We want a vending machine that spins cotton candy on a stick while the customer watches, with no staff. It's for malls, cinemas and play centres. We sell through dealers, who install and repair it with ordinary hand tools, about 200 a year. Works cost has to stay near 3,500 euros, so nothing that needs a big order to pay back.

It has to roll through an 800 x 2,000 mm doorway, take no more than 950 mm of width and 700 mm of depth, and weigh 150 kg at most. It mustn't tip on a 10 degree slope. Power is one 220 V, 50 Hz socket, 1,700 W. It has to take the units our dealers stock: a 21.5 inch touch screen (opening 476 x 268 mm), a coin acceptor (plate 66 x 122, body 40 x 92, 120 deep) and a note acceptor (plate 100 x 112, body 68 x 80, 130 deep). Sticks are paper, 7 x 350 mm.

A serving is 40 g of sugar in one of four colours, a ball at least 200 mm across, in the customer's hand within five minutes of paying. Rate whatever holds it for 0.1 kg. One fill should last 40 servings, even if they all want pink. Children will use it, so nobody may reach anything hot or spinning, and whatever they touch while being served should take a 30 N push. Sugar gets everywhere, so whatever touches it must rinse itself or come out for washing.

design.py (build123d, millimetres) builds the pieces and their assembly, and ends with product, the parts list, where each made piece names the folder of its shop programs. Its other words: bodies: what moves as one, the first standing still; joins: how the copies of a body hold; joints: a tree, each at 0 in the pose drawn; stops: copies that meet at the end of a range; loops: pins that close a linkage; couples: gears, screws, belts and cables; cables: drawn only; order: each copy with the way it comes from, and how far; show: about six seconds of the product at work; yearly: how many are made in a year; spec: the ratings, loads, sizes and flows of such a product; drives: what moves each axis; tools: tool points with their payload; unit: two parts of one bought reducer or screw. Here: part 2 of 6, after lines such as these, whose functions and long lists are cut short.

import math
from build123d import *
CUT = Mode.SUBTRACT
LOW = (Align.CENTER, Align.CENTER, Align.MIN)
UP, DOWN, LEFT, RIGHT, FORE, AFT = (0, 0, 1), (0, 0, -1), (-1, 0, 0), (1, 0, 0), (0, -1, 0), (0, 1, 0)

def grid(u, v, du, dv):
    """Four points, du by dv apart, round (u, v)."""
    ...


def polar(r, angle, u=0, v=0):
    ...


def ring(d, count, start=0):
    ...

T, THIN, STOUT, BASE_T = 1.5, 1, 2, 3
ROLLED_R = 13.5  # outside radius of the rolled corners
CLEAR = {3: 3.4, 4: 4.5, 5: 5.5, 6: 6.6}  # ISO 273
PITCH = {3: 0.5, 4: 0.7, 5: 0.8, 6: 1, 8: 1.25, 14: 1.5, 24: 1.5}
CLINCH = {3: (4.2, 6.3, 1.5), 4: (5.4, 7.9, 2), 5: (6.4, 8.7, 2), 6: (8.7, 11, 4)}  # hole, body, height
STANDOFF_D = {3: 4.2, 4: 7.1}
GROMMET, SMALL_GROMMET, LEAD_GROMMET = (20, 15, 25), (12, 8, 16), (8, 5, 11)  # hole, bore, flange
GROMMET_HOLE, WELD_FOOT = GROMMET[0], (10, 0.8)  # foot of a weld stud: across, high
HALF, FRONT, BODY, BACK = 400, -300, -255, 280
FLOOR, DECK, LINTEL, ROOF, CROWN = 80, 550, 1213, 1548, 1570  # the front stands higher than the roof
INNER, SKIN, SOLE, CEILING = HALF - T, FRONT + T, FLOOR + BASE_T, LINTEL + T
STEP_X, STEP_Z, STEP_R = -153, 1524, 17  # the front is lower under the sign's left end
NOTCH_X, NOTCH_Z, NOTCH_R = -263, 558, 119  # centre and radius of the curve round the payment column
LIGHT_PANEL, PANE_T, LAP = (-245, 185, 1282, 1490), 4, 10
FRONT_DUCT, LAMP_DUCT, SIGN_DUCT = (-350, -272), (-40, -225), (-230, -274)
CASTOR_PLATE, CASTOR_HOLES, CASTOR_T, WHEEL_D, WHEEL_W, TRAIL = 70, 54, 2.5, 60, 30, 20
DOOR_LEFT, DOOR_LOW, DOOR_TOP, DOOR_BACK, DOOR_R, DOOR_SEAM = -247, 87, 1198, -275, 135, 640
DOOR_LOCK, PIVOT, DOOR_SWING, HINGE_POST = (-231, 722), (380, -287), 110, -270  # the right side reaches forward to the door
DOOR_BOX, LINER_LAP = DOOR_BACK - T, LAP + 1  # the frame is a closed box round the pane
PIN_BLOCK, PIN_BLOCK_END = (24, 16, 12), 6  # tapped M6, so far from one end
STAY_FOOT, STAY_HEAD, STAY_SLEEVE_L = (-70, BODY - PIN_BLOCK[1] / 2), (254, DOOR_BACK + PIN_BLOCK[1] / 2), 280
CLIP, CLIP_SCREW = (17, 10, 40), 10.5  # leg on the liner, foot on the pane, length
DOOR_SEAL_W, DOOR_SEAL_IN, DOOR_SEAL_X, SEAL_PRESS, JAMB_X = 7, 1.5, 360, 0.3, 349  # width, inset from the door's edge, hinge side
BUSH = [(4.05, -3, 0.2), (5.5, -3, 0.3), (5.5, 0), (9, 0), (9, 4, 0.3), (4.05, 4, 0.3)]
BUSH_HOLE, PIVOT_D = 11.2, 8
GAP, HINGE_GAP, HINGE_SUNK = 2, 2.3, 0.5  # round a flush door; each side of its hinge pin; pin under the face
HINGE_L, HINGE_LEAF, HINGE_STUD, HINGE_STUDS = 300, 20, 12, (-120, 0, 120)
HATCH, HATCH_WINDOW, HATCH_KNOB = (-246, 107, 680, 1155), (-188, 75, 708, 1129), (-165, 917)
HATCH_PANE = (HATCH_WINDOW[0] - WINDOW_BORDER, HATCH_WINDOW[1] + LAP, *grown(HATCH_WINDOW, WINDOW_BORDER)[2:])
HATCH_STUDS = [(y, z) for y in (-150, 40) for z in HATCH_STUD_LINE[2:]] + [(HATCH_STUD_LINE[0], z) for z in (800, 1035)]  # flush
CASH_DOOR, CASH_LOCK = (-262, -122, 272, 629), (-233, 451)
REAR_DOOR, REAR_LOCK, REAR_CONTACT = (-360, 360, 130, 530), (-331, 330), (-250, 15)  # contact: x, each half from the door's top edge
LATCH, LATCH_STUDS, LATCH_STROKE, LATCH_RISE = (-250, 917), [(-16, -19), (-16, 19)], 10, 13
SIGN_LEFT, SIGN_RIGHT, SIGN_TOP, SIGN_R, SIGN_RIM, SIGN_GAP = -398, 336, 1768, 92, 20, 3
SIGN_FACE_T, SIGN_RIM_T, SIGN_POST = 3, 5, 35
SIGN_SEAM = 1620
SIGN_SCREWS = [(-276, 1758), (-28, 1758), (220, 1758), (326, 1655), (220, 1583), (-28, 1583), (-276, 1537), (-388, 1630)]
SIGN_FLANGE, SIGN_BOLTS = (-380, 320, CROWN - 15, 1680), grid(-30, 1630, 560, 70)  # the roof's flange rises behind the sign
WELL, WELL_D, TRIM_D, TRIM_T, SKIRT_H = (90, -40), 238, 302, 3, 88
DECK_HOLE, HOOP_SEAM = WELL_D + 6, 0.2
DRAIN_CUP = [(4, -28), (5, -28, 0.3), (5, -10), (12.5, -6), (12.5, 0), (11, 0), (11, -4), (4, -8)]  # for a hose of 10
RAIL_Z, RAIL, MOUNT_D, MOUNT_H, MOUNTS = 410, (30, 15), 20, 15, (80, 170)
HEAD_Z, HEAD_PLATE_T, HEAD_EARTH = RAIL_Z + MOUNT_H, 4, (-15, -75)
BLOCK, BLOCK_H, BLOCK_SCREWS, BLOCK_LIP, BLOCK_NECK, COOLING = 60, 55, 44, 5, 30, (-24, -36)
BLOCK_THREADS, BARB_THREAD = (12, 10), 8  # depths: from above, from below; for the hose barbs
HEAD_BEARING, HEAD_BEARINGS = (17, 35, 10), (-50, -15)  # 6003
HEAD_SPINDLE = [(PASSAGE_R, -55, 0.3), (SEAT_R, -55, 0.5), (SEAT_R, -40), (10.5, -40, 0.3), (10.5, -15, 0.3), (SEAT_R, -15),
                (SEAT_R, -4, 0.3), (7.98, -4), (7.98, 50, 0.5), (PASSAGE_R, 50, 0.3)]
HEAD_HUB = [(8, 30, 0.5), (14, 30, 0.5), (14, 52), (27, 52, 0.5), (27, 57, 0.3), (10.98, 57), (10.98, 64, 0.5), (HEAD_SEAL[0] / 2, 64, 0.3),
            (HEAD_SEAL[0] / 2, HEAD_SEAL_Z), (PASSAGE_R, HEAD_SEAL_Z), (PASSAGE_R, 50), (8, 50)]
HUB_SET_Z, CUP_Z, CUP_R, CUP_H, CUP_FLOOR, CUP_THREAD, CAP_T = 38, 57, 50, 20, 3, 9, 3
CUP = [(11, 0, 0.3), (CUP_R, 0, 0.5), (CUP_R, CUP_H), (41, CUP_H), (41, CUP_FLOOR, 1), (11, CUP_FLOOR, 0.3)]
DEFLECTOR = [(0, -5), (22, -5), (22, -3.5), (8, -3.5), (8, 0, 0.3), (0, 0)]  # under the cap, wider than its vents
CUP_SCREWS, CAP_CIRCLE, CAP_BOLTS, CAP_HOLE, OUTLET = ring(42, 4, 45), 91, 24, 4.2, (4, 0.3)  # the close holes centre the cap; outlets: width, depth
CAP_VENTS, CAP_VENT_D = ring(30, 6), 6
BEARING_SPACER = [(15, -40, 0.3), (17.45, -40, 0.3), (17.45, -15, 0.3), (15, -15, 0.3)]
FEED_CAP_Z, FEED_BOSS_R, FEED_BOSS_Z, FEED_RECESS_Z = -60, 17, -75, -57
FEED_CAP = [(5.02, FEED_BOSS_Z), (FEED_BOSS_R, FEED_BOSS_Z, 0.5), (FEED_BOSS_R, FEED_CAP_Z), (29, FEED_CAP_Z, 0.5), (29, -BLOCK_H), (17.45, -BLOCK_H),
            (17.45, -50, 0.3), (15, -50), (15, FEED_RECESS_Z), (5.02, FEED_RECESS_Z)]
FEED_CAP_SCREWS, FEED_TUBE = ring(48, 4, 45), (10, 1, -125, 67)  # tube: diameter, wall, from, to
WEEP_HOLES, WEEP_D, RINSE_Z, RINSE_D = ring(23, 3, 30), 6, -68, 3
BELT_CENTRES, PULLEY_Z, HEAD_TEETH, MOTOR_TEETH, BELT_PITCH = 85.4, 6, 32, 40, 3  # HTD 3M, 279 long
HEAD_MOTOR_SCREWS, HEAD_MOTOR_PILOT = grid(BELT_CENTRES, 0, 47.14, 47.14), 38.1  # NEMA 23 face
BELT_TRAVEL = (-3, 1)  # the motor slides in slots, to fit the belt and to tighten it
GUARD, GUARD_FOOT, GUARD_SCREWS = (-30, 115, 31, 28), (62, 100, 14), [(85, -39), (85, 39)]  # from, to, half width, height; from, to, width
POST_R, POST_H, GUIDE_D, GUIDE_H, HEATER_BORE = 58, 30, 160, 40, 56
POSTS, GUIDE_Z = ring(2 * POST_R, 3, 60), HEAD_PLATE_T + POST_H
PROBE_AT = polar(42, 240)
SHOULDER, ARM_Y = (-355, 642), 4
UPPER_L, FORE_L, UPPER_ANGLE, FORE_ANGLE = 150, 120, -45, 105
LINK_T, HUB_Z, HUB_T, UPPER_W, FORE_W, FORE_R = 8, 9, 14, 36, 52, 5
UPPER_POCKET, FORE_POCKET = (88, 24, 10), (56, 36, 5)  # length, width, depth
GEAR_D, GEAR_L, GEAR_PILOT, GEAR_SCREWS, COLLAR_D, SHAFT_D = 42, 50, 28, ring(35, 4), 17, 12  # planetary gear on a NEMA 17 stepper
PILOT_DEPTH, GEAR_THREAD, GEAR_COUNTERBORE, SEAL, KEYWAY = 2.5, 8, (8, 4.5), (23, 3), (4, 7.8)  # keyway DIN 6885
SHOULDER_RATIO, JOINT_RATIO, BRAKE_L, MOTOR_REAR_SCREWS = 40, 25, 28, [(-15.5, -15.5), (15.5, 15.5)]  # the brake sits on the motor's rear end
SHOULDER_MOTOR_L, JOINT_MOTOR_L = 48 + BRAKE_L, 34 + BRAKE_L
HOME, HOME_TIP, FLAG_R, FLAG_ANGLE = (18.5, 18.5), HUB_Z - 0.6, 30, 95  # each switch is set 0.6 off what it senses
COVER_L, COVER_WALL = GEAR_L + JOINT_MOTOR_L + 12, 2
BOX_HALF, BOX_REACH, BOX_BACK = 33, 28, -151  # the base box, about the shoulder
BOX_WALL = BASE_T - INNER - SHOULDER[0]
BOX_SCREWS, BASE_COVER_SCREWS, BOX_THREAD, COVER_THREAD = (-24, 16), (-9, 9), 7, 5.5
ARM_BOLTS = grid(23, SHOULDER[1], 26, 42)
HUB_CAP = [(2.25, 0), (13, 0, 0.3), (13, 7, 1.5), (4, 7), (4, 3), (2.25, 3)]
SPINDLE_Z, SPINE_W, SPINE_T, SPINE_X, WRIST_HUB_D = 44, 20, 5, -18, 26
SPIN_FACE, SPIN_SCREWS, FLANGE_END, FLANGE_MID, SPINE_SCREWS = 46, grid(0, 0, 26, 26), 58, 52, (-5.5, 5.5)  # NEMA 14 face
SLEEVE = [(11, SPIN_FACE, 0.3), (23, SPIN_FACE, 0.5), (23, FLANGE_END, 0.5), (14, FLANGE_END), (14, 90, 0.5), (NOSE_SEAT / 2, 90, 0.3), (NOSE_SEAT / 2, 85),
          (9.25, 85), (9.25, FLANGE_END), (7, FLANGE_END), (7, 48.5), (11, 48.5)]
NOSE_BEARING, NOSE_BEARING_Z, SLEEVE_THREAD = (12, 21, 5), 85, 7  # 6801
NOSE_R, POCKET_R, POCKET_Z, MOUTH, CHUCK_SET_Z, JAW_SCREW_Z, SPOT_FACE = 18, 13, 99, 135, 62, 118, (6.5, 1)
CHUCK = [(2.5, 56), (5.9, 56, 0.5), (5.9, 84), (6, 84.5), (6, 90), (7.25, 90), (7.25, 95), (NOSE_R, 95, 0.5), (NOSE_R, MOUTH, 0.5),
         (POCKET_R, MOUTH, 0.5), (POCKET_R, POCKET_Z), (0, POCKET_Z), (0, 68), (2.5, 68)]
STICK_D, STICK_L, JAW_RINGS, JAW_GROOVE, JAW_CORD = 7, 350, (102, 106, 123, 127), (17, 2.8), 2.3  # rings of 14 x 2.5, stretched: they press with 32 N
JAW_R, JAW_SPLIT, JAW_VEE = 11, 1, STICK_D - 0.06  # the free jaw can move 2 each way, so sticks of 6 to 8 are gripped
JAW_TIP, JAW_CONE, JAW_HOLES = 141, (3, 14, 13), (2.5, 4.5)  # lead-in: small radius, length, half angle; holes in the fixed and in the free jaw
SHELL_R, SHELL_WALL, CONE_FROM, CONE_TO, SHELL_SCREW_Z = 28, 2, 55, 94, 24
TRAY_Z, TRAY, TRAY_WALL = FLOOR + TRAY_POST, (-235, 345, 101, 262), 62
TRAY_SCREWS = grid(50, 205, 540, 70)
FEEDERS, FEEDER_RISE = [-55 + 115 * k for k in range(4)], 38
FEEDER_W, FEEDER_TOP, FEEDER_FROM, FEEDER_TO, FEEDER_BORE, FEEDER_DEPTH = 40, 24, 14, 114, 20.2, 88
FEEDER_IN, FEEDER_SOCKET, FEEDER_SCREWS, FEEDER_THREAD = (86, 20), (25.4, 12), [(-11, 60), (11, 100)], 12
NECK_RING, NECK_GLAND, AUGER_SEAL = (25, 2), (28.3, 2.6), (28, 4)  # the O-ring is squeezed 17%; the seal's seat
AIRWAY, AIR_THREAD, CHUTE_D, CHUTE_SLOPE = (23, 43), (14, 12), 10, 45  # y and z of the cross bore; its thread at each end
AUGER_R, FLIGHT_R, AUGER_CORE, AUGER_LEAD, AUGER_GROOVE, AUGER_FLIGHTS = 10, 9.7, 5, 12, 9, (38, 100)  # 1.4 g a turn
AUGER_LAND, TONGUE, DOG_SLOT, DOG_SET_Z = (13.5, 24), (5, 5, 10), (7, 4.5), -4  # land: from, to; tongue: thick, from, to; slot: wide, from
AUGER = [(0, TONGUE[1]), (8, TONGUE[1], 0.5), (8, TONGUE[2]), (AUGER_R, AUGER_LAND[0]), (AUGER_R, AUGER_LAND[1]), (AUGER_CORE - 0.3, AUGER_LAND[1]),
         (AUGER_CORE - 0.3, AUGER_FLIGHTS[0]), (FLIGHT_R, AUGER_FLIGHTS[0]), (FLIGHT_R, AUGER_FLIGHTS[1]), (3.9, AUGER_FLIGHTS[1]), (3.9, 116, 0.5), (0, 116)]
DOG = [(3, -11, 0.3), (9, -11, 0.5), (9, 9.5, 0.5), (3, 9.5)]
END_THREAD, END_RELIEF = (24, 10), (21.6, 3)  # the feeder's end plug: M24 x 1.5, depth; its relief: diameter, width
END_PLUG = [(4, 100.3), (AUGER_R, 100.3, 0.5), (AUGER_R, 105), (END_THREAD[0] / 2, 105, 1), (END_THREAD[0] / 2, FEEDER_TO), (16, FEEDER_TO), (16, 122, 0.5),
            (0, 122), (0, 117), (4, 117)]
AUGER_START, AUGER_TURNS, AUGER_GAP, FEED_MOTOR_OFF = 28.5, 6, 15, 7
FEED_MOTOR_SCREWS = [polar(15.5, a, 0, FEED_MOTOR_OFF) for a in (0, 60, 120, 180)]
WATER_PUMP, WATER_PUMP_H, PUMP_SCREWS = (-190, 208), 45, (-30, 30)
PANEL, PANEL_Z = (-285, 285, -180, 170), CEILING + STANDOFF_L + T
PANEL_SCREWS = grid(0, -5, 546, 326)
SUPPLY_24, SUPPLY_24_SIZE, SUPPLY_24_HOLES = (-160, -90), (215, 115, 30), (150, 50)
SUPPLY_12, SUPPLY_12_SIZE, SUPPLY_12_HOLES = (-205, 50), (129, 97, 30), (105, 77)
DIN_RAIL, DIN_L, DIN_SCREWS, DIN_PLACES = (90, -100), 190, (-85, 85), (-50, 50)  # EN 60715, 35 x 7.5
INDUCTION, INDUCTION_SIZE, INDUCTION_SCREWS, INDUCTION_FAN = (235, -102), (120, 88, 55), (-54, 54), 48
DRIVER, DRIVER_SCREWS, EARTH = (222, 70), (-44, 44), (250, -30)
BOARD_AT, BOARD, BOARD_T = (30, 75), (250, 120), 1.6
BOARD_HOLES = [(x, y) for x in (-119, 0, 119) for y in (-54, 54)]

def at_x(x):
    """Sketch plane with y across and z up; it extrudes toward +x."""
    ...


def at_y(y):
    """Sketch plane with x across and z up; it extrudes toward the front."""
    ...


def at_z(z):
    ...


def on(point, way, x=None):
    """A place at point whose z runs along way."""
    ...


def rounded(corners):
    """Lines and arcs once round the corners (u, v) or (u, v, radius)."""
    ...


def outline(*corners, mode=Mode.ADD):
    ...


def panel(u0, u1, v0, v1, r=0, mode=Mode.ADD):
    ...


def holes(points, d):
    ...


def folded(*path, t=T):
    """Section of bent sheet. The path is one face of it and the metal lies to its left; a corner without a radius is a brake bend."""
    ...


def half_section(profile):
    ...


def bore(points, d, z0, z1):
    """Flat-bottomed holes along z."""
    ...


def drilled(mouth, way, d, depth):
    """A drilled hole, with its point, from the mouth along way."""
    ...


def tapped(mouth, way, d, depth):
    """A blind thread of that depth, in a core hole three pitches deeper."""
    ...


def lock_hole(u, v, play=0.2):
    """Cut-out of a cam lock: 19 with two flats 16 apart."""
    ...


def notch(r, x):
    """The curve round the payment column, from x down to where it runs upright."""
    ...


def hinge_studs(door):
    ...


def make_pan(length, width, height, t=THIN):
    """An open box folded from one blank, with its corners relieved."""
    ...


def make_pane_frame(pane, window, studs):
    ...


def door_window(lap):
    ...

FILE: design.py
def make_pin_block():
    """Takes a shoulder screw of the door's pivots or of its stay."""
    length, width, height = PIN_BLOCK
    with BuildPart() as pin_block:
        with BuildSketch():
            panel(PIN_BLOCK_END - length, PIN_BLOCK_END, -width / 2, width / 2)
            holes([(0, 0)], 6)
        extrude(amount=height)
    return pin_block.part


def make_door_pane():
    with BuildPart() as pane:
        with BuildSketch(at_y(SKIN + PANE_T)):
            outline(*door_window(LAP))
        extrude(amount=PANE_T)
    return pane.part


def make_pane_clip():
    """Screwed to a liner, it takes a push on the door's pane."""
    leg, foot, length = CLIP
    with BuildPart() as clip:
        with BuildSketch(Plane.XZ):
            folded((0, foot), (0, 0), (leg, 0))
        extrude(amount=length / 2, both=True)
        bore([(CLIP_SCREW, 0)], CLEAR[4], 0, T)
    return clip.part


def door_seal_line(inset, foot):
    right, top, r = DOOR_SEAL_X - inset, DOOR_TOP - inset, DOOR_R + inset
    return [(right, foot), (right, top, ROLLED_R - inset), (DOOR_LEFT + inset, top, ROLLED_R - inset), *notch(r, DOOR_LEFT + inset), (NOTCH_X + r, foot)]


def make_door_seal():
    """Stuck to jamb and apron, and cut back at the lock's cam. It is hollow and 23 high, and drawn solid, as the door presses it"""
    with BuildPart() as seal:
        with BuildSketch(at_y(BODY)):
            outline(*door_seal_line(DOOR_SEAL_IN, SOLE))
            outline(*door_seal_line(DOOR_SEAL_IN + DOOR_SEAL_W, FLOOR), mode=CUT)
        extrude(amount=BODY - DOOR_BACK + SEAL_PRESS)
        block(NOTCH_X, DOOR_LOCK[0], FRONT, BODY - 9, DOOR_LOCK[1] - 16, DOOR_LOCK[1] + 46, CUT)
    return seal.part


def make_sill_seal():
    with BuildPart() as seal:  # 6 high, drawn as the door presses it
        block(NOTCH_X + DOOR_R + DOOR_SEAL_IN, DOOR_SEAL_X - DOOR_SEAL_IN, DOOR_BOX - DOOR_SEAL_W, DOOR_BOX + 1, SOLE, DOOR_LOW + SEAL_PRESS)
    return seal.part


def make_door_bush():
    with BuildPart() as bush:
        revolve(half_section(BUSH), Axis.Z)
    return bush.part


def make_hatch():
    """The customer's door; the latch's bolt enters its flange."""
    with BuildPart() as hatch:
        with BuildSketch(at_z(HATCH[2])):
            folded((-HALF, HATCH[1] - HINGE_GAP), (-HALF, HATCH[0]), (-HALF + 28, HATCH[0]))
        extrude(amount=HATCH[3] - HATCH[2])
        with BuildSketch(at_x(-HALF)):
            panel(*HATCH_WINDOW, r=3)
            with Locations(*hinge_studs(HATCH)):
                Circle(1.5)
            with Locations(*HATCH_STUDS):
                Circle(2)
        extrude(amount=T, mode=CUT)
        with BuildSketch(at_y(HATCH[0])):
            with Locations((-INNER + LATCH_RISE, LATCH[1])):
                RectangleRounded(12, 16, 0.5)
        extrude(amount=-T, mode=CUT)
    return hatch.part


def make_hatch_pane():
    with BuildPart() as pane:
        with BuildSketch(Plane.YZ):
            panel(*HATCH_PANE, r=5)
            holes([HATCH_KNOB], CLEAR[5])
            holes(HATCH_STUDS, 5)
        extrude(amount=PANE_T)
    return pane.part


def make_hatch_frame():
    return make_pane_frame(HATCH_PANE, HATCH_WINDOW, HATCH_STUDS)


def make_cash_door():
    with BuildPart() as door:
        with BuildSketch(at_x(-HALF)):
            panel(CASH_DOOR[0], CASH_DOOR[1] - HINGE_GAP, *CASH_DOOR[2:], r=2)
            holes(hinge_studs(CASH_DOOR), 3)
            lock_hole(*CASH_LOCK)
        extrude(amount=T)
    return door.part


def make_rear_door():
    with BuildPart() as door:
        with BuildSketch(at_x(REAR_DOOR[0])):
            folded((BACK - 15, REAR_DOOR[2]), (BACK, REAR_DOOR[2]), (BACK, REAR_DOOR[3]), (BACK - 15, REAR_DOOR[3]))
        extrude(amount=REAR_DOOR[1] - HINGE_GAP - REAR_DOOR[0])
        with BuildSketch(at_y(BACK)):
            with Locations((WELL[0], 465)), GridLocations(14, 1, 24, 1):  # air for the well
                SlotOverall(70, 5, rotation=90)
            with Locations(*hinge_studs(REAR_DOOR)):
                Circle(1.5)
            with Locations(REAR_LOCK):
                add(Face(Wire.make_circle(9.6)) & Face(Wire.make_rect(20, 16.2)))
        extrude(amount=T, mode=CUT)
    return door.part


# ======== Sign

def sign_outline(inset=0):
    """From the top right corner, against the clock."""
    left, right, top, step = SIGN_LEFT + inset, SIGN_RIGHT - inset, SIGN_TOP - inset, STEP_X - SIGN_GAP - inset
    low, high, small = STEP_Z + SIGN_GAP + inset, CROWN + SIGN_GAP + inset, max(STEP_R - SIGN_GAP - inset, 2)
    return [(right, top, SIGN_R - inset), (left, top, SIGN_R - inset), (left, low, small), (step, low, small), (step, high, ROLLED_R + SIGN_GAP + inset),
            (right, high, small)]


def make_sign_back():
    with BuildPart() as back:
        with BuildSketch(at_y(BODY)):
            outline(*sign_outline())
            holes(SIGN_SCREWS, STANDOFF_D[4])
            holes(SIGN_BOLTS, CLINCH[5][0])
        extrude(amount=T)
    return back.part


def make_sign_arch():
    with BuildPart() as arch:
        with BuildSketch(at_y(BODY - T)):
            folded((SIGN_RIGHT, SIGN_SEAM), *sign_outline()[:2], (SIGN_LEFT, SIGN_SEAM))
        extrude(amount=SIGN_POST - T)
    return arch.part


def make_sign_sill():
    with BuildPart() as sill:
        with BuildSketch(at_y(BODY - T)):
            folded((SIGN_LEFT, SIGN_SEAM), *sign_outline()[2:], (SIGN_RIGHT, SIGN_SEAM))
        extrude(amount=SIGN_POST - T)
        bore([SIGN_DUCT], SMALL_GROMMET[0], STEP_Z, STEP_Z + 10)
    return sill.part


def make_sign_face():
    with BuildPart() as face:
        with BuildSketch(at_y(BODY - SIGN_POST)):
            outline(*sign_outline())
            holes(SIGN_SCREWS, 5)
        extrude(amount=SIGN_FACE_T)
    return face.part


def make_sign_rim():
    with BuildPart() as rim:
        with BuildSketch(at_y(BODY - SIGN_POST - SIGN_FACE_T)):
            outline(*sign_outline())
            outline(*sign_outline(SIGN_RIM), mode=CUT)
            holes(SIGN_SCREWS, 5)
        extrude(amount=SIGN_RIM_T)
    return rim.part


# ======== Well and spinning head

def make_hoop(inside_d, height, t=THIN):
    """A rolled ring, butt-welded at its seam."""
    with BuildPart() as hoop:
        with BuildSketch():
            Circle(inside_d / 2 + t)
            Circle(inside_d / 2, mode=CUT)
            panel(0, inside_d, -HOOP_SEAM / 2, HOOP_SEAM / 2, mode=CUT)
        extrude(amount=height)
    return hoop.part


def make_washer(outside, inside, t):
    with BuildPart() as washer:
        with BuildSketch():
            Circle(outside / 2)
            Circle(inside / 2, mode=CUT)
        extrude(amount=t)
    return washer.part


def make_trim_ring():
    return make_washer(TRIM_D, WELL_D, STOUT)


def make_trim_gasket():
    """A pad that keeps the loose ring from rattling; it seals nothing."""
    return make_washer(TRIM_D - 2, WELL_D + 2 * THIN + 0.4, TRIM_T)


def make_well_skirt():
    return make_hoop(WELL_D, SKIRT_H)


def make_air_guide():
    return make_hoop(GUIDE_D - 2 * THIN, GUIDE_H)


def make_heat_shield():
    """Floor of the inner air guide; it carries the coil and keeps sugar off the belt"""
    with BuildPart() as shield:
        with BuildSketch():
            Circle(GUIDE_D / 2 + 3)
            with PolarLocations(0, 6, 30):
                SlotArc(Edge.make_circle(65, start_angle=-16, end_angle=16), 20, mode=CUT)
            holes([(0, 0)], HEATER_BORE)
            holes(POSTS, CLEAR[4])
            holes([PROBE_AT], 11)
        extrude(amount=STOUT)
    return shield.part


def make_head_plate():
    x, y, tip, tongue = MOUNTS[0] / 2 + 12, MOUNTS[1] / 2 + 12, BELT_CENTRES + 31, GUARD[2] + 15
    with BuildPart() as plate:
        with BuildSketch():
            outline((-x, -y, 8), (x, -y, 8), (x, -tongue, 8), (tip, -tongue, 16), (tip, tongue, 16), (x, tongue, 8), (x, y, 8), (-x, y, 8),
                    (-x, 24, 8), (-POST_R - 8, 10, 8), (-POST_R - 8, -10, 8), (-x, -24, 8))
            holes([(0, 0)], BLOCK_NECK)
            holes(grid(0, 0, *MOUNTS), CLEAR[6])
            holes(grid(0, 0, BLOCK_SCREWS, BLOCK_SCREWS), CLEAR[5])
            holes([*POSTS, *GUARD_SCREWS, HEAD_EARTH], 4)
            for (u, v), d in [((BELT_CENTRES, 0), HEAD_MOTOR_PILOT + 0.6), *((screw, CLEAR[4]) for screw in HEAD_MOTOR_SCREWS)]:
                with Locations((u + sum(BELT_TRAVEL) / 2, v)):
                    SlotCenterToCenter(BELT_TRAVEL[1] - BELT_TRAVEL[0], d, mode=CUT)
        extrude(amount=HEAD_PLATE_T)
    return plate.part


def make_belt_guard():
    x0, x1, half, height = GUARD
    start, end, foot = GUARD_FOOT
    with BuildPart() as guard:
        add(on(((x0 + x1) / 2, 0, height), DOWN, RIGHT) * make_pan(x1 - x0, 2 * half, height - 4))
        with BuildSketch(at_x(start)):
            folded((-half - foot, 0), (-half + THIN, 0), (-half + THIN, 6), t=THIN)
            folded((half - THIN, 6), (half - THIN, 0), (half + foot, 0), t=THIN)
        extrude(amount=end - start)
        bore(GUARD_SCREWS, CLEAR[4], 0, THIN)
        bore([(0, 0)], BLOCK_NECK + 2, height - THIN, height)
    return guard.part


def make_bearing_block():
    """Holds the head's two bearings; the pump's water runs through it all the time and cools them"""
    with BuildPart() as block:
        with BuildSketch():
            RectangleRounded(BLOCK, BLOCK, 2)
        extrude(amount=-BLOCK_H)
        revolve(half_section([(0, -BLOCK_H), (HEAD_BEARING[1] / 2 + 0.5, -BLOCK_H), (HEAD_BEARING[1] / 2, 0.5 - BLOCK_H), (HEAD_BEARING[1] / 2, -BLOCK_LIP),
                              (BLOCK_NECK / 2, -BLOCK_LIP), (BLOCK_NECK / 2, 0), (0, 0)]), Axis.Z, mode=CUT)
        for x, y in grid(0, 0, BLOCK_SCREWS, BLOCK_SCREWS):
            tapped((x, y, 0), DOWN, 5, BLOCK_THREADS[0])
        for x, y in FEED_CAP_SCREWS:
            tapped((x, y, -BLOCK_H), UP, 4, BLOCK_THREADS[1])
        for side in (-1, 1):
            drilled((COOLING[0], side * BLOCK / 2, COOLING[1]), (0, -side, 0), 5, BLOCK / 2 + 2)
            tapped((COOLING[0], side * BLOCK / 2, COOLING[1]), (0, -side, 0), 6, BARB_THREAD)
    return block.part


def make_head_spindle():
    """Hollow: the sugar is blown up through it."""
    with BuildPart() as spindle:
        revolve(half_section(HEAD_SPINDLE), Axis.Z)
    return spindle.part


def make_bearing_spacer():
    with BuildPart() as spacer:
        revolve(half_section(BEARING_SPACER), Axis.Z)
    return spacer.part


def make_head_hub():
    with BuildPart() as hub:
        revolve(half_section(HEAD_HUB), Axis.Z)
        bore(CUP_SCREWS, 4, CUP_Z - 5, CUP_Z)
        drilled((14, 0, HUB_SET_Z), LEFT, 5, 9)
    return hub.part


def make_head_cup():
    """Magnetic stainless steel, heated by eddy currents in its floor: 900 W reach it, of which a serving needs 380."""
    with BuildPart() as cup:
        revolve(half_section(CUP), Axis.Z)
        bore(CUP_SCREWS, CLEAR[4], 0, CUP_FLOOR)
        for x, y in ring(CAP_CIRCLE, CAP_BOLTS):
            tapped((x, y, CUP_H), DOWN, 4, CUP_THREAD)
        with BuildSketch(at_z(CUP_H)):  # the melt leaves by these outlets under the cap
            with PolarLocations(CAP_CIRCLE / 2, CAP_BOLTS, 180 / CAP_BOLTS):
                Rectangle(16, OUTLET[0])
        extrude(amount=-OUTLET[1], mode=CUT)
    return cup.part


def make_head_cap():
    with BuildPart() as cap:
        with BuildSketch():
            Circle(CUP_R)
            holes([*ring(CAP_CIRCLE, CAP_BOLTS), (0, 0)], CAP_HOLE)
            holes(CAP_VENTS, CAP_VENT_D)  # the air that brings the sugar leaves here
        extrude(amount=CAP_T)
    return cap.part


def make_deflector():
    """Flings the sugar to the cup's wall; the air turns back over its rim to the vents."""
    with BuildPart() as deflector:
        revolve(half_section(DEFLECTOR), Axis.Z)
        bore([(0, 0)], 4, DEFLECTOR[0][1], 0)
    return deflector.part


RINSE_PORT, RINSE_DEPTH = (0, FEED_BOSS_R, RINSE_Z), FEED_BOSS_R - 3.5


def make_feed_cap():
    """Its long bore keeps the feed tube true. What passes the head's seal drops out by the weep holes, clear of the bearings."""
    with BuildPart() as cap:
        revolve(half_section(FEED_CAP), Axis.Z)
        bore(FEED_CAP_SCREWS, CLEAR[4], FEED_CAP_Z, -BLOCK_H)
        bore(WEEP_HOLES, WEEP_D, FEED_BOSS_Z, FEED_RECESS_Z)
        drilled(RINSE_PORT, FORE, 5, RINSE_DEPTH)
        tapped(RINSE_PORT, FORE, 6, BARB_THREAD)
    return cap.part


def make_tube(d, wall, start, end):
    with BuildPart() as tube:
        with BuildSketch(at_z(start)):
            Circle(d / 2)
            Circle(d / 2 - wall, mode=CUT)
        extrude(amount=end - start)
    return tube.part


def make_feed_tube():
    """Rinse water enters by the hole in its side, and the air carries it up into the cup."""
    with BuildPart() as tube:
        add(make_tube(*FEED_TUBE))
        drilled((0, FEED_TUBE[0] / 2, RINSE_Z), FORE, RINSE_D, RINSE_D)
    return tube.part


def make_drain():
    """Gathers what runs through the holes in the tub's floor."""
    with BuildPart() as drain:
        revolve(half_section(DRAIN_CUP), Axis.Z)
    return drain.part


# ======== Arm

def gear_seat(x, home):
    """Seat of a joint's gearbox, with its lip seal and its home switch."""
    screws = [(x + u, v) for u, v in GEAR_SCREWS]
    bore([(x, 0)], GEAR_PILOT, 0, PILOT_DEPTH)
    bore([(x, 0)], COLLAR_D + 2, 0, LINK_T)
    bore([(x, 0)], SEAL[0], LINK_T - SEAL[1], LINK_T)
    bore(screws, CLEAR[4], 0, LINK_T)
    bore(screws, GEAR_COUNTERBORE[0], LINK_T - GEAR_COUNTERBORE[1], LINK_T)
    bore([home], 5, 0, LINK_T)


def keyed_bore(x, way, play=0):
    """In a sketch: the bore for a gearbox's shaft, its keyway toward +x or -x."""
    holes([(x, 0)], SHAFT_D + play)
    panel(*sorted((x, x + way * KEYWAY[1])), -(KEYWAY[0] + play) / 2, (KEYWAY[0] + play) / 2, mode=CUT)


# Each switch is on from one edge to the end of its joint's range, so it tells which way home lies:
# the upper arm covers the first from shoulder +47 up and the second from elbow -62 down, the wrist's flag the third from +46 up
SHOULDER_HOME, ELBOW_HOME, WRIST_HOME = HOME, (-HOME[0], HOME[1]), (FORE_L + HOME[0], -HOME[1])


def make_base_box():
    with BuildPart() as box:
        with BuildSketch(at_z(BOX_BACK)):
            folded((BOX_REACH, BOX_HALF + STOUT), (BOX_WALL, BOX_HALF + STOUT), (BOX_WALL, -BOX_HALF - STOUT), (BOX_REACH, -BOX_HALF - STOUT), t=STOUT)
        extrude(amount=LINK_T - BOX_BACK)
        with BuildSketch(Plane.XZ):
            with Locations(*[(x, LINK_T / 2) for x in BOX_SCREWS]):
                Circle(CLEAR[3] / 2)
        extrude(amount=BOX_HALF + STOUT, both=True, mode=CUT)
        with BuildSketch(at_x(BOX_WALL)):
            with Locations(*[(z - SHOULDER[1], ARM_Y - y) for y, z in ARM_BOLTS]):
                Circle(CLINCH[5][0] / 2)
        extrude(amount=STOUT, mode=CUT)
    return box.part


def make_base_cover():
    with BuildPart() as cover:
        with BuildSketch(Plane.XZ):
            folded((BOX_WALL, BOX_BACK - 4), (BOX_REACH + T, BOX_BACK - 4), (BOX_REACH + T, LINK_T))
        extrude(amount=BOX_HALF + STOUT, both=True)
        bore([(0, 0)], GROMMET_HOLE, BOX_BACK - 4, BOX_BACK)
        with BuildSketch(at_x(BOX_REACH)):
            with Locations(*[(y, LINK_T / 2) for y in BASE_COVER_SCREWS]):
                Circle(CLEAR[3] / 2)
        extrude(amount=T, mode=CUT)
    return cover.part


SHOULDER_PLATE = (BOX_WALL + 6, BOX_REACH, -BOX_HALF, BOX_HALF)


def make_shoulder_plate():
    with BuildPart() as plate:
        with BuildSketch():
            panel(*SHOULDER_PLATE, r=2)
        extrude(amount=LINK_T)
        gear_seat(0, SHOULDER_HOME)
        for x in BOX_SCREWS:
            for side in (-1, 1):
                tapped((x, side * BOX_HALF, LINK_T / 2), (0, -side, 0), 3, BOX_THREAD)
        for y in BASE_COVER_SCREWS:
            tapped((BOX_REACH, y, LINK_T / 2), LEFT, 3, COVER_THREAD)
    return plate.part


def make_upper_arm():
    with BuildPart() as arm:
        with BuildSketch():
            SlotCenterPoint((UPPER_L / 2, 0), (0, 0), UPPER_W)
            keyed_bore(0, 1)
            keyed_bore(UPPER_L, -1)
        extrude(amount=HUB_T)
        with BuildSketch(), Locations((UPPER_L / 2, 0)):
            RectangleRounded(*UPPER_POCKET[:2], 6)
        extrude(amount=UPPER_POCKET[2], mode=CUT)
    return arm.part


FOREARM = (-FORE_W / 2, FORE_L + FORE_W / 2, -FORE_W / 2, FORE_W / 2)


def make_forearm():
    with BuildPart() as arm:
        with BuildSketch():
            panel(*FOREARM, r=FORE_R)
        extrude(amount=LINK_T)
        gear_seat(0, ELBOW_HOME)
        gear_seat(FORE_L, WRIST_HOME)
        with BuildSketch(), Locations((FORE_L / 2, 0)):
            RectangleRounded(*FORE_POCKET[:2], 6)
        extrude(amount=FORE_POCKET[2], mode=CUT)
    return arm.part


def make_motor_cover():
    motor_end = -GEAR_L - JOINT_MOTOR_L
    with BuildPart() as cover:
        with BuildSketch():
            RectangleRounded(FORE_W, FORE_W, FORE_R)
        extrude(amount=-COVER_L)
        chamfer(cover.edges().group_by(Axis.Z)[0], 1.5)
        with BuildSketch():
            RectangleRounded(FORE_W - 2 * COVER_WALL, FORE_W - 2 * COVER_WALL, FORE_R - COVER_WALL)
        extrude(amount=COVER_WALL - COVER_L, mode=CUT)
        with BuildSketch(at_z(motor_end)), Locations(*MOTOR_REAR_SCREWS):  # bosses that bear on the motor
            Circle(4.5)
        extrude(amount=-COVER_L - motor_end + 1)
        bore(MOTOR_REAR_SCREWS, CLEAR[3], -COVER_L, motor_end)
        bore([(0, 0)], SMALL_GROMMET[0], -COVER_L, COVER_WALL - COVER_L)
    return cover.part


def make_hub_cap():
    with BuildPart() as cap:
        revolve(half_section(HUB_CAP), Axis.Z)
    return cap.part


SPINE_TOP = SPINDLE_Z + SPINE_X  # the face that carries the bearing sleeve, on the links' z
WRIST_PLATE_Z = HUB_Z + STOUT
WRIST_PLATE_T = SPINE_TOP - WRIST_PLATE_Z


def make_wrist_flag():
    with BuildPart() as flag:
        with BuildSketch():
            Circle(FLAG_R)
            outline((0, 0), (2 * FLAG_R, 0), polar(2 * FLAG_R, -FLAG_ANGLE), mode=Mode.INTERSECT)
            Circle(WRIST_HUB_D / 2)
            keyed_bore(0, 1, 0.2)
        extrude(amount=STOUT)
    return flag.part


def make_wrist_plate():
    with BuildPart() as plate:
        with BuildSketch(at_z(WRIST_PLATE_T)) as spine:
            Circle(WRIST_HUB_D / 2)
            outline((0, -SPINE_W / 2), (FLANGE_END, -SPINE_W / 2, 2), (FLANGE_END, SPINE_W / 2, 2), (0, SPINE_W / 2))
            fillet(spine.vertices().filter_by_position(Axis.X, 1, WRIST_HUB_D / 2), 6.5)
            holes([(FLANGE_MID, y) for y in SPINE_SCREWS], CLEAR[3])
            holes([(SHELL_SCREW_Z, 0)], 3)
        extrude(amount=-SPINE_T)
        Cylinder(WRIST_HUB_D / 2, WRIST_PLATE_T, align=LOW)
        with BuildSketch():
            Circle(SHAFT_D / 2)
            panel(0, KEYWAY[1], -KEYWAY[0] / 2, KEYWAY[0] / 2)
        extrude(amount=WRIST_PLATE_T, mode=CUT)
    return plate.part

def make_bearing_sleeve():
    with BuildPart() as sleeve:
        revolve(half_section(SLEEVE), Axis.Z)
        with BuildSketch(at_z(SPIN_FACE)):  # flat for the wrist plate
            panel(SPINE_X - 10, SPINE_X, -20, 20)
        extrude(amount=FLANGE_END - SPIN_FACE, mode=CUT)
        bore(SPIN_SCREWS, CLEAR[3], SPIN_FACE, FLANGE_END)
        for y in SPINE_SCREWS:
            tapped((SPINE_X, y, FLANGE_MID), RIGHT, 3, SLEEVE_THREAD)
        tapped((SLEEVE[1][0], 0, FLANGE_MID), LEFT, 3, SLEEVE_THREAD)
        drilled((SLEEVE[3][0], 0, CHUCK_SET_Z), LEFT, 4, 7)  # way for the key to the chuck's set screw
    return sleeve.part


def make_chuck():
    with BuildPart() as chuck:
        revolve(half_section(CHUCK), Axis.Z)
        drilled((6, 0, CHUCK_SET_Z), LEFT, 3, 5)
        for side, d in ((-1, CLEAR[3]), (1, 3)):
            drilled((side * NOSE_R, 0, JAW_SCREW_Z), (-side, 0, 0), d, 9)
            with Locations(on((side * (NOSE_R - SPOT_FACE[1]), 0, JAW_SCREW_Z), (side, 0, 0))):
                Cylinder(SPOT_FACE[0] / 2, 3, align=LOW, mode=CUT)
    return chuck.part


def make_vee_jaw(radius, hole, hole_from):
    small, length, angle = JAW_CONE
    with BuildPart() as jaw:
        revolve(half_section([(small, POCKET_Z), (radius, POCKET_Z, 0.5), (radius, MOUTH + 0.5), (15, MOUTH + 0.5), (15, JAW_TIP, 1),
                              (small + length * math.tan(math.radians(angle)), JAW_TIP), (small, JAW_TIP - length)]), Axis.Z)
        for z in JAW_RINGS:
            r, half = JAW_GROOVE[0] / 2, JAW_GROOVE[1] / 2
            revolve(half_section([(r, z - half), (NOSE_R, z - half), (NOSE_R, z + half), (r, z + half)]), Axis.Z, mode=CUT)
        with BuildSketch(at_z(POCKET_Z)):
            Rectangle(JAW_VEE, JAW_VEE, rotation=45)
        extrude(amount=JAW_TIP - POCKET_Z, mode=CUT)
        split(bisect_by=at_x(JAW_SPLIT))
        with BuildSketch(at_x(hole_from)), Locations((0, JAW_SCREW_Z)):
            Circle(hole / 2)
        extrude(amount=NOSE_R, mode=CUT)
    return jaw.part


def make_fixed_jaw():
    """Screwed to the pocket's wall: its vee holds the stick on the chuck's axis."""
    return make_vee_jaw(POCKET_R - 0.02, JAW_HOLES[0], 6)


def make_jaw():
    """Four stretched O-rings draw it onto the stick. It stands on the pocket's floor; a screw's tip, loose in its hole, only keeps it in."""
    return make_vee_jaw(JAW_R, JAW_HOLES[1], 0)


def shell_profile(wall):
    r, nose = SHELL_R - wall, NOSE_R - wall
    return Plane.XZ * Face(rounded([(0, -r), (r, -r, r), (r, CONE_FROM, 40), (nose, CONE_TO - wall), (0, CONE_TO - wall)]))


def make_shell(side, screw_z, seat):
    """Half of the spindle's housing, on that side of its axis; a screw at screw_z draws its boss onto the seat."""
    with BuildPart() as shell:
        revolve(shell_profile(0), Axis.Z)
        if side < 0:
            with Locations(on((0, 0, 0), LEFT)):  # collar round the wrist plate's hub
                Cylinder(WRIST_HUB_D / 2 + 0.5 + SHELL_WALL, SHELL_R + 0.5, align=LOW)
        revolve(shell_profile(SHELL_WALL), Axis.Z, mode=CUT)
        bore([(0, 0)], 18, CONE_TO - SHELL_WALL - 1, CONE_TO)
        with Locations(on((side * seat, 0, screw_z), (side, 0, 0))):
            Cylinder(4, SHELL_R - 1 - seat, align=LOW)
            Cylinder(CLEAR[3] / 2, 10, align=LOW, mode=CUT)
        with Locations(on((side * (SHELL_R - 0.6), 0, screw_z), (side, 0, 0))):
            Cylinder(3.2, 2, align=LOW, mode=CUT)
        with Locations(on((0, -SHELL_R, 0), AFT)):  # flat seat in the seam for the grommet of the motor's lead
            Cylinder(7.5, SHELL_WALL, align=LOW)
            Cylinder(LEAD_GROMMET[0] / 2, 4 * SHELL_WALL, mode=CUT)
        with Locations(on((0, SHELL_WALL - SHELL_R, 0), AFT)):
            Cylinder(6, SHELL_WALL, align=LOW, mode=CUT)
        if side < 0:
            with BuildSketch(at_x(-SHELL_R - 1)):  # the wrist plate's hub, and the heads of its two screws
                Circle(WRIST_HUB_D / 2 + 0.5)
                with Locations(*[(y, FLANGE_MID) for y in SPINE_SCREWS]):
                    Circle(3.3)
            extrude(amount=12, mode=CUT)
        split(bisect_by=Plane.YZ, keep=Keep.TOP if side > 0 else Keep.BOTTOM)
    return shell.part


def make_front_shell():
    return make_shell(1, FLANGE_MID, SLEEVE[1][0])


def make_rear_shell():
    return make_shell(-1, SHELL_SCREW_Z, SPINE_T - SPINE_X)


# ======== Sugar feed and electrics

FEED_Z, FEED_Y = TRAY_Z + STOUT + FEEDER_RISE, TRAY[2] + AUGER_GAP
WATER_PUMP_SCREWS = [(WATER_PUMP[0], WATER_PUMP[1] + v) for v in PUMP_SCREWS]
CHUTE_WAY = (0, *polar(1, CHUTE_SLOPE)[::-1])
CHUTE_L = (AIRWAY[1] - FEEDER_FROM) / CHUTE_WAY[2]
CHUTE_MOUTH = (0, AIRWAY[0] - CHUTE_L * CHUTE_WAY[1], FEEDER_FROM)  # it is drilled through the auger's opening


def make_sugar_tray():
    with BuildPart() as tray:
        with BuildSketch(at_x(TRAY[0])):
            folded((TRAY[2], TRAY_Z + TRAY_WALL), (TRAY[2], TRAY_Z), (TRAY[3], TRAY_Z), t=STOUT)
        extrude(amount=TRAY[1] - TRAY[0])
        screws = TRAY_SCREWS + [(x + u, FEED_Y + v) for x in FEEDERS for u, v in FEEDER_SCREWS]
        bore(screws + WATER_PUMP_SCREWS, CLEAR[4], TRAY_Z, TRAY_Z + STOUT)
        with BuildSketch(at_y(TRAY[2])):
            with Locations(*[(x, FEED_Z) for x in FEEDERS]):
                Circle(6.3)
                with Locations(*[(u, -v) for u, v in FEED_MOTOR_SCREWS]):
                    Circle(CLEAR[3] / 2)
        extrude(amount=-STOUT, mode=CUT)
    return tray.part


def make_feeder():
    """Sugar falls in at the rear, is screwed forward, and slides down a chute into the air that blows through the cross bore."""
    air_d, air_depth = AIR_THREAD
    with BuildPart() as feeder:
        with BuildSketch(at_z(FEEDER_FROM)):
            panel(-FEEDER_W / 2, FEEDER_W / 2, -FEEDER_TOP, FEEDER_RISE)
        extrude(amount=FEEDER_TO - FEEDER_FROM)
        bore([(0, 0)], FEEDER_BORE, FEEDER_FROM, FEEDER_FROM + FEEDER_DEPTH)
        tapped((0, 0, FEEDER_TO), DOWN, *END_THREAD)
        bore([(0, 0)], AUGER_SEAL[0], FEEDER_FROM, FEEDER_FROM + AUGER_SEAL[1])
        with Locations(on((0, -FEEDER_TOP, FEEDER_IN[0]), AFT)):
            for d, depth in (NECK_GLAND, FEEDER_SOCKET, (FEEDER_IN[1], FEEDER_TOP)):
                Cylinder(d / 2, depth, align=LOW, mode=CUT)
        drilled((FEEDER_W / 2, *AIRWAY), LEFT, air_d - PITCH[air_d], FEEDER_W + 1)
        with Locations(*[on((side * FEEDER_W / 2, *AIRWAY), (-side, 0, 0)) for side in (-1, 1)]):
            Cylinder(air_d / 2, air_depth, align=LOW, mode=CUT)
        drilled(CHUTE_MOUTH, CHUTE_WAY, CHUTE_D, CHUTE_L)
        for x, z in FEEDER_SCREWS:
            tapped((x, FEEDER_RISE, z), FORE, 4, FEEDER_THREAD)
    return feeder.part


def make_auger():
    """It runs in the feeder's bore and in the end plug, and draws out to the rear; only its cone and its land meet the seal."""
    start = AUGER_START
    path = Helix(AUGER_LEAD, AUGER_LEAD, AUGER_CORE, center=(0, 0, start))
    groove = sweep(half_section([(AUGER_CORE, start), (AUGER_R + 1, start), (AUGER_R + 1, start + AUGER_GROOVE), (AUGER_CORE, start + AUGER_GROOVE)]), path,
                   is_frenet=True)
    with BuildPart() as auger:
        revolve(half_section(AUGER), Axis.Z)
        for turn in range(AUGER_TURNS):
            add(Pos(0, 0, turn * AUGER_LEAD) * groove, mode=CUT)
        for side in (-1, 1):
            block(*sorted((side * TONGUE[0] / 2, side * AUGER_R)), -AUGER_R, AUGER_R, *TONGUE[1:], CUT)
    return auger.part


def make_drive_dog():
    """The auger's tongue floats in its slot, so the motor may stand 1 off the auger's axis."""
    with BuildPart() as dog:
        revolve(half_section(DOG), Axis.Z)
        block(-DOG_SLOT[0] / 2, DOG_SLOT[0] / 2, -AUGER_R, AUGER_R, DOG_SLOT[1], DOG[2][1], CUT)
        drilled((DOG[1][0], 0, DOG_SET_Z), LEFT, 4, DOG[1][0] - 1.5)
    return dog.part


def make_end_plug():
    """Screwed in by its knurled head; it carries the auger's tip and its thrust."""
    r, z = END_RELIEF[0] / 2, FEEDER_TO - END_RELIEF[1]
    with BuildPart() as plug:
        revolve(half_section(END_PLUG), Axis.Z)
        revolve(half_section([(r, z), (END_THREAD[0], z), (END_THREAD[0], FEEDER_TO), (r, FEEDER_TO)]), Axis.Z, mode=CUT)
    return plug.part


def panel_threads():
    """Where the rail and the two drivers are screwed down."""
    across = [(x + u, y) for (x, y), screws in ((DIN_RAIL, DIN_SCREWS), (DRIVER, DRIVER_SCREWS)) for u in screws]
    return across + [(INDUCTION[0], INDUCTION[1] + v) for v in INDUCTION_SCREWS]


BOARD_POSTS = [(BOARD_AT[0] + u, BOARD_AT[1] + v) for u, v in BOARD_HOLES]


def make_electrics_panel():
    with BuildPart() as plate:
        with BuildSketch():
            panel(*PANEL, r=5)
            holes(PANEL_SCREWS + grid(*SUPPLY_24, *SUPPLY_24_HOLES), CLEAR[4])
            holes(grid(*SUPPLY_12, *SUPPLY_12_HOLES), CLEAR[3])
            holes([*panel_threads(), EARTH], CLINCH[4][0])
            holes(BOARD_POSTS, STANDOFF_D[3])
        extrude(amount=-T)
    return plate.part


def make_motion_board():
    with BuildPart() as board:
        with BuildSketch():
            Rectangle(*BOARD)
            holes(BOARD_HOLES, 3.2)
        extrude(amount=BOARD_T)
    return board.part


# ======== Standard fasteners: the origin is on the face that bears on the work

HEADS = {"ISO4762": {3: (5.5, 3, 2.5), 4: (7, 4, 3)}, "ISO7380": {3: (5.7, 1.65, 2), 4: (7.6, 2.2, 2.5), 5: (9.5, 2.75, 3)}}  # across, high, key
FLATS = {3: (5.5, 2, 2.4), 4: (7, 2.8, 3.2), 6: (10, 4, 5.2)}  # across flats, bolt head, nut


def hexagon(across, z0, z1, mode=Mode.ADD):
    extrude(at_z(z0) * Face(rounded(ring(across / math.cos(math.radians(30)), 6))), z1 - z0, dir=UP, mode=mode)


def rod(d, z0, z1, at=(0, 0)):
    add(Solid.make_cylinder(d / 2, z1 - z0, Plane((*at, z0))))


def block(x0, x1, y0, y1, z0, z1, mode=Mode.ADD):
    add(Solid.make_box(x1 - x0, y1 - y0, z1 - z0, Plane((x0, y0, z0))), mode=mode)


def make_screw(standard, d, length):
    across, high, key = HEADS[standard][d]
    crown = [(across / 2, high, 0.3)] if standard == "ISO4762" else [(across / 2, 0.2 * high), (0.4 * across, 0.65 * high), (0.25 * across, high)]
    with BuildPart() as screw:
        revolve(half_section([(0, -length), (d / 2, -length, 0.12 * d), (d / 2, 0), (across / 2, 0), *crown, (0, high)]), Axis.Z)
        hexagon(key, 0.4 * high, high, CUT)
    return screw.part


def make_security_screw(d, length):
    with BuildPart() as screw:
        add(make_screw("ISO7380", d, length))
        rod(0.25 * d, 0, 0.5 * d)
    return screw.part


def make_carriage_bolt(d, length):
    with BuildPart() as bolt:
        revolve(half_section([(0, -length), (d / 2, -length, 0.12 * d), (d / 2, 0), (1.125 * d, 0), (1.125 * d, 0.125 * d), (0.8 * d, 0.4 * d),
                              (0.35 * d, 0.55 * d), (0, 0.55 * d)]), Axis.Z)
        block(-d / 2, d / 2, -d / 2, d / 2, -0.625 * d, 0)
    return bolt.part


def make_bolt(d, length):
    with BuildPart() as bolt:
        rod(d, -length, 0)
        hexagon(FLATS[d][0], 0, FLATS[d][1])
    return bolt.part


def make_tapping_screw(d, length):
    with BuildPart() as screw:
        revolve(half_section([(0, -length), (0.1 * d, -length), (d / 2, 0.8 * d - length), (d / 2, 0), (0.95 * d, 0), (0.95 * d, 0.48 * d),
                              (0.62 * d, 0.83 * d), (0, 0.83 * d)]), Axis.Z)
        block(-d / 2, d / 2, -0.1 * d, 0.1 * d, 0.4 * d, d, CUT)
        block(-0.1 * d, 0.1 * d, -d / 2, d / 2, 0.4 * d, d, CUT)
    return screw.part


def make_set_screw(d, length):
    with BuildPart() as screw:
        revolve(half_section([(0, -length), (d / 2, -length, 0.12 * d), (d / 2, 0), (0, 0)]), Axis.Z)
        hexagon(d / 2, -0.39 * length, 0, CUT)
    return screw.part


def make_shoulder_screw(length):
    with BuildPart() as screw:
        rod(13, 0, 5.5)
        rod(PIVOT_D - 0.02, -length, 0)
        rod(6, -length - 11, -length)
        hexagon(4, 2, 5.5, CUT)
    return screw.part


def make_nut(d, collar=0):
    with BuildPart() as nut:
        hexagon(FLATS[d][0], 0, FLATS[d][2])
        if collar:  # the nylon insert
            rod(0.94 * FLATS[d][0], 0, FLATS[d][2] + collar)
        bore([(0, 0)], d, 0, 10)
    return nut.part


def make_clinch_nut(d):
    hole, body, high = CLINCH[d]
    with BuildPart() as nut:
        revolve(half_section([(d / 2, -0.9), (hole / 2, -0.9), (hole / 2, 0), (body / 2, 0), (body / 2, high), (d / 2, high)]), Axis.Z)
    return nut.part


def make_standoff(d, length):
    return make_washer(STANDOFF_D[d], d, length)


def make_stud(d, length):
    with BuildPart() as stud:
        revolve(half_section([(0, 0), (d / 2, 0), (d / 2, length, 0.12 * d), (0, length)]), Axis.Z)
    return stud.part


def make_weld_stud():
    with BuildPart() as stud:
        rod(WELD_FOOT[0], 0, WELD_FOOT[1])
        rod(4, 0, 8)
    return stud.part


def make_bearing_ring(size, inner):
    bore_d, outside, width = size
    race = bore_d + 0.32 * (outside - bore_d)
    return make_washer(race, bore_d, width) if inner else make_washer(outside, race + 0.4, width)


def make_grommet(size, grip=T):
    """For sheet that lies from z = 0 down to -grip."""
    hole, inside, flange = size
    with BuildPart() as grommet:
        with Locations((0, 0, 1), (0, 0, -grip - 1)):
            Cylinder(flange / 2, 2)
        fillet(grommet.edges().filter_by(GeomType.CIRCLE), 0.8)
        rod(hole, -grip, 0)
        bore([(0, 0)], inside, -grip - 2, 2)
        fillet([edge for edge in grommet.edges().filter_by(GeomType.CIRCLE) if abs(edge.radius - inside / 2) < 0.01], 0.4)
    return grommet.part


def make_o_ring(inside, cord):
    with BuildPart() as o_ring:
        Torus((inside + cord) / 2, cord / 2)
    return o_ring.part


# ======== Bought units: cabinet

def make_castor_plate():
    with BuildPart() as plate:
        with BuildSketch():
            RectangleRounded(CASTOR_PLATE, CASTOR_PLATE, 6)
            holes(grid(0, 0, CASTOR_HOLES, CASTOR_HOLES), CLEAR[6])
        extrude(amount=-CASTOR_T)
        revolve(half_section([(0, -16), (8, -16), (8, -14.1), (5, -14.1), (5, -6), (24, -6), (22, -CASTOR_T), (0, -CASTOR_T)]), Axis.Z)  # race and king pin
    return plate.part


def make_castor_fork():
    axle, inside = WHEEL_D / 2 - FLOOR, WHEEL_W / 2 + 1
    with BuildPart() as fork:
        revolve(half_section([(5.1, -14), (28, -14), (28, -6, 2), (5.1, -6)]), Axis.Z)
        for y in (-inside, inside + CASTOR_T):
            with BuildSketch(at_y(y)):
                outline((-34, -13), (-TRAIL - 10, axle - 10, 9), (-TRAIL + 7, axle - 10, 9), (22, -28, 10), (22, -13))
            extrude(amount=CASTOR_T)
        with BuildSketch(Plane.XZ):  # brake pedal
            outline((-26, -15.5), (-48, -15.5), (-66, -22), (-65, -25), (-47, -19), (-26, -19))
        extrude(amount=inside + 1, both=True)
        with Locations(on((-TRAIL, 0, axle), AFT)):
            Cylinder(4, 2 * inside + 14)
    return fork.part


def make_castor_wheel():
    with BuildPart() as wheel:
        with Locations(on((-TRAIL, 0, WHEEL_D / 2 - FLOOR), AFT)):
            Cylinder(WHEEL_D / 2, WHEEL_W)
        fillet(wheel.edges().filter_by(GeomType.CIRCLE), 5)
        with Locations(on((-TRAIL, 0, WHEEL_D / 2 - FLOOR), AFT)):
            Cylinder(8, WHEEL_W + 1.6)
            Cylinder(4.05, 2 * WHEEL_W, mode=CUT)
    return wheel.part


def make_hinge_leaf(side):
    """One leaf of a piano hinge: -1 is the fixed one, with the pin. The door's face lies at y = HINGE_SUNK."""
    step = HINGE_L / 10
    with BuildPart() as leaf:
        block(*sorted((side * HINGE_GAP, side * HINGE_LEAF)), -2, -1, -HINGE_L / 2, HINGE_L / 2)
        for k in range(side > 0, 10, 2):
            z0, z1 = k * step - HINGE_L / 2 + 0.05, (k + 1) * step - HINGE_L / 2 - 0.05
            rod(4, z0, z1)
            block(*sorted((side * 0.5, side * HINGE_LEAF)), -2, -1, z0, z1)
        if side < 0:
            rod(1.9, -HINGE_L / 2, HINGE_L / 2)
        else:
            bore([(0, 0)], 2, -HINGE_L / 2, HINGE_L / 2)
            with BuildSketch(Plane.XZ), Locations(*[(HINGE_STUD, z) for z in HINGE_STUDS]):
                Circle(CLEAR[3] / 2)
            extrude(amount=3, mode=CUT)
    return leaf.part


STAY_L, STAY_Z = math.dist(STAY_FOOT, STAY_HEAD), 7.5
STAY_OPEN = polar(math.dist(PIVOT, STAY_HEAD), DOOR_SWING + math.degrees(math.atan2(STAY_HEAD[1] - PIVOT[1], STAY_HEAD[0] - PIVOT[0])), *PIVOT)
STAY_STROKE = math.dist(STAY_FOOT, STAY_OPEN) - STAY_L
STAY_GUIDE = STAY_SLEEVE_L - 20  # the rod's collar ends its stroke here
STAY_SPARE = 5  # it can shut so much further than it stands; passing dead centre, at 6 degrees of the door, takes 1


def along_stay(d, x0, x1, mode=Mode.ADD):
    add(Solid.make_cylinder(d / 2, x1 - x0, Plane((x0, 0, STAY_Z), z_dir=RIGHT)), mode=mode)


def stay_eye(x, z):
    rod(14, z, z + 9.8, (x, 0))
    bore([(x, 0)], PIVOT_D + 0.1, z, z + 9.8)


def make_stay_sleeve():
    with BuildPart() as sleeve:
        along_stay(12, 10, STAY_SLEEVE_L)
        block(5, 12, -4, 4, STAY_Z - 4, STAY_Z + 2)
        stay_eye(0, 0)
        along_stay(9.2, STAY_GUIDE - STAY_STROKE - STAY_SPARE - 10, STAY_GUIDE, CUT)
        along_stay(6.1, STAY_GUIDE, STAY_SLEEVE_L, CUT)
    return sleeve.part


def make_stay_rod():
    collar = STAY_GUIDE - STAY_STROKE
    with BuildPart() as stay_rod:
        along_stay(9, collar - 10, collar)
        along_stay(6, collar, STAY_L - 5)
        stay_eye(STAY_L, DOOR_LOW - SOLE)
    return stay_rod.part


def make_buffer():
    with BuildPart() as buffer:
        revolve(half_section([(0, -18), (3, -18), (3, 0), (10, 0), (10, BODY - DOOR_BACK, 1), (0, BODY - DOOR_BACK)]), Axis.Z)
    return buffer.part


CAM_LOCK, DOOR_CAM_LOCK = (20, 23, 35), (30, 29, 40)  # barrel, head, cam


def make_lock_barrel(length, head, _):
    with BuildPart() as barrel:
        with BuildSketch():
            Circle(9.5)
            Rectangle(20, 16, mode=Mode.INTERSECT)
        extrude(amount=-length)
        revolve(half_section([(0, 0), (head / 2, 0), (head / 2, 3, 1.5), (0, 3)]), Axis.Z)
        bore([(0, 0)], 13.1, -length, 3)
        bore([(0, 0)], 15.1, 1, 3)
    return barrel.part


def make_lock_plug(length, *_):
    with BuildPart() as plug:
        rod(13, -length - 0.2, 1)
        rod(15, 1, 3)
        block(-3.5, 3.5, -3.5, 3.5, -length - 2.2, -length)
        block(-1, 1, -4, 4, -8, 3, CUT)
    return plug.part


def make_lock_cam(length, _, reach):
    with BuildPart() as cam:
        with BuildSketch(at_z(-length - 0.2)):
            panel(-8, reach, -8, 8, r=5)
            Rectangle(7, 7, mode=CUT)
        extrude(amount=-2)
    return cam.part


def make_lock_nut(door):
    with BuildPart() as nut:
        hexagon(22, -door - 3, -door)
        bore([(0, 0)], 19, -door - 3, -door)
    return nut.part


def make_latch_case():
    with BuildPart() as case:
        block(-42, 0, -13, 13, 0, 2 * LATCH_RISE)
        block(-22, -10, -25, 25, 0, T)
        bore(LATCH_STUDS, CLEAR[4], 0, T)
        bore(LATCH_STUDS, WELD_FOOT[0] + 0.5, 0, WELD_FOOT[1] + 0.05)
        block(-16 - LATCH_STROKE, -12, -7.1, 7.1, LATCH_RISE - 7.1, LATCH_RISE + 7.1, CUT)
        block(-12, 0, -5.05, 5.05, LATCH_RISE - 5.05, LATCH_RISE + 5.05, CUT)
    return case.part
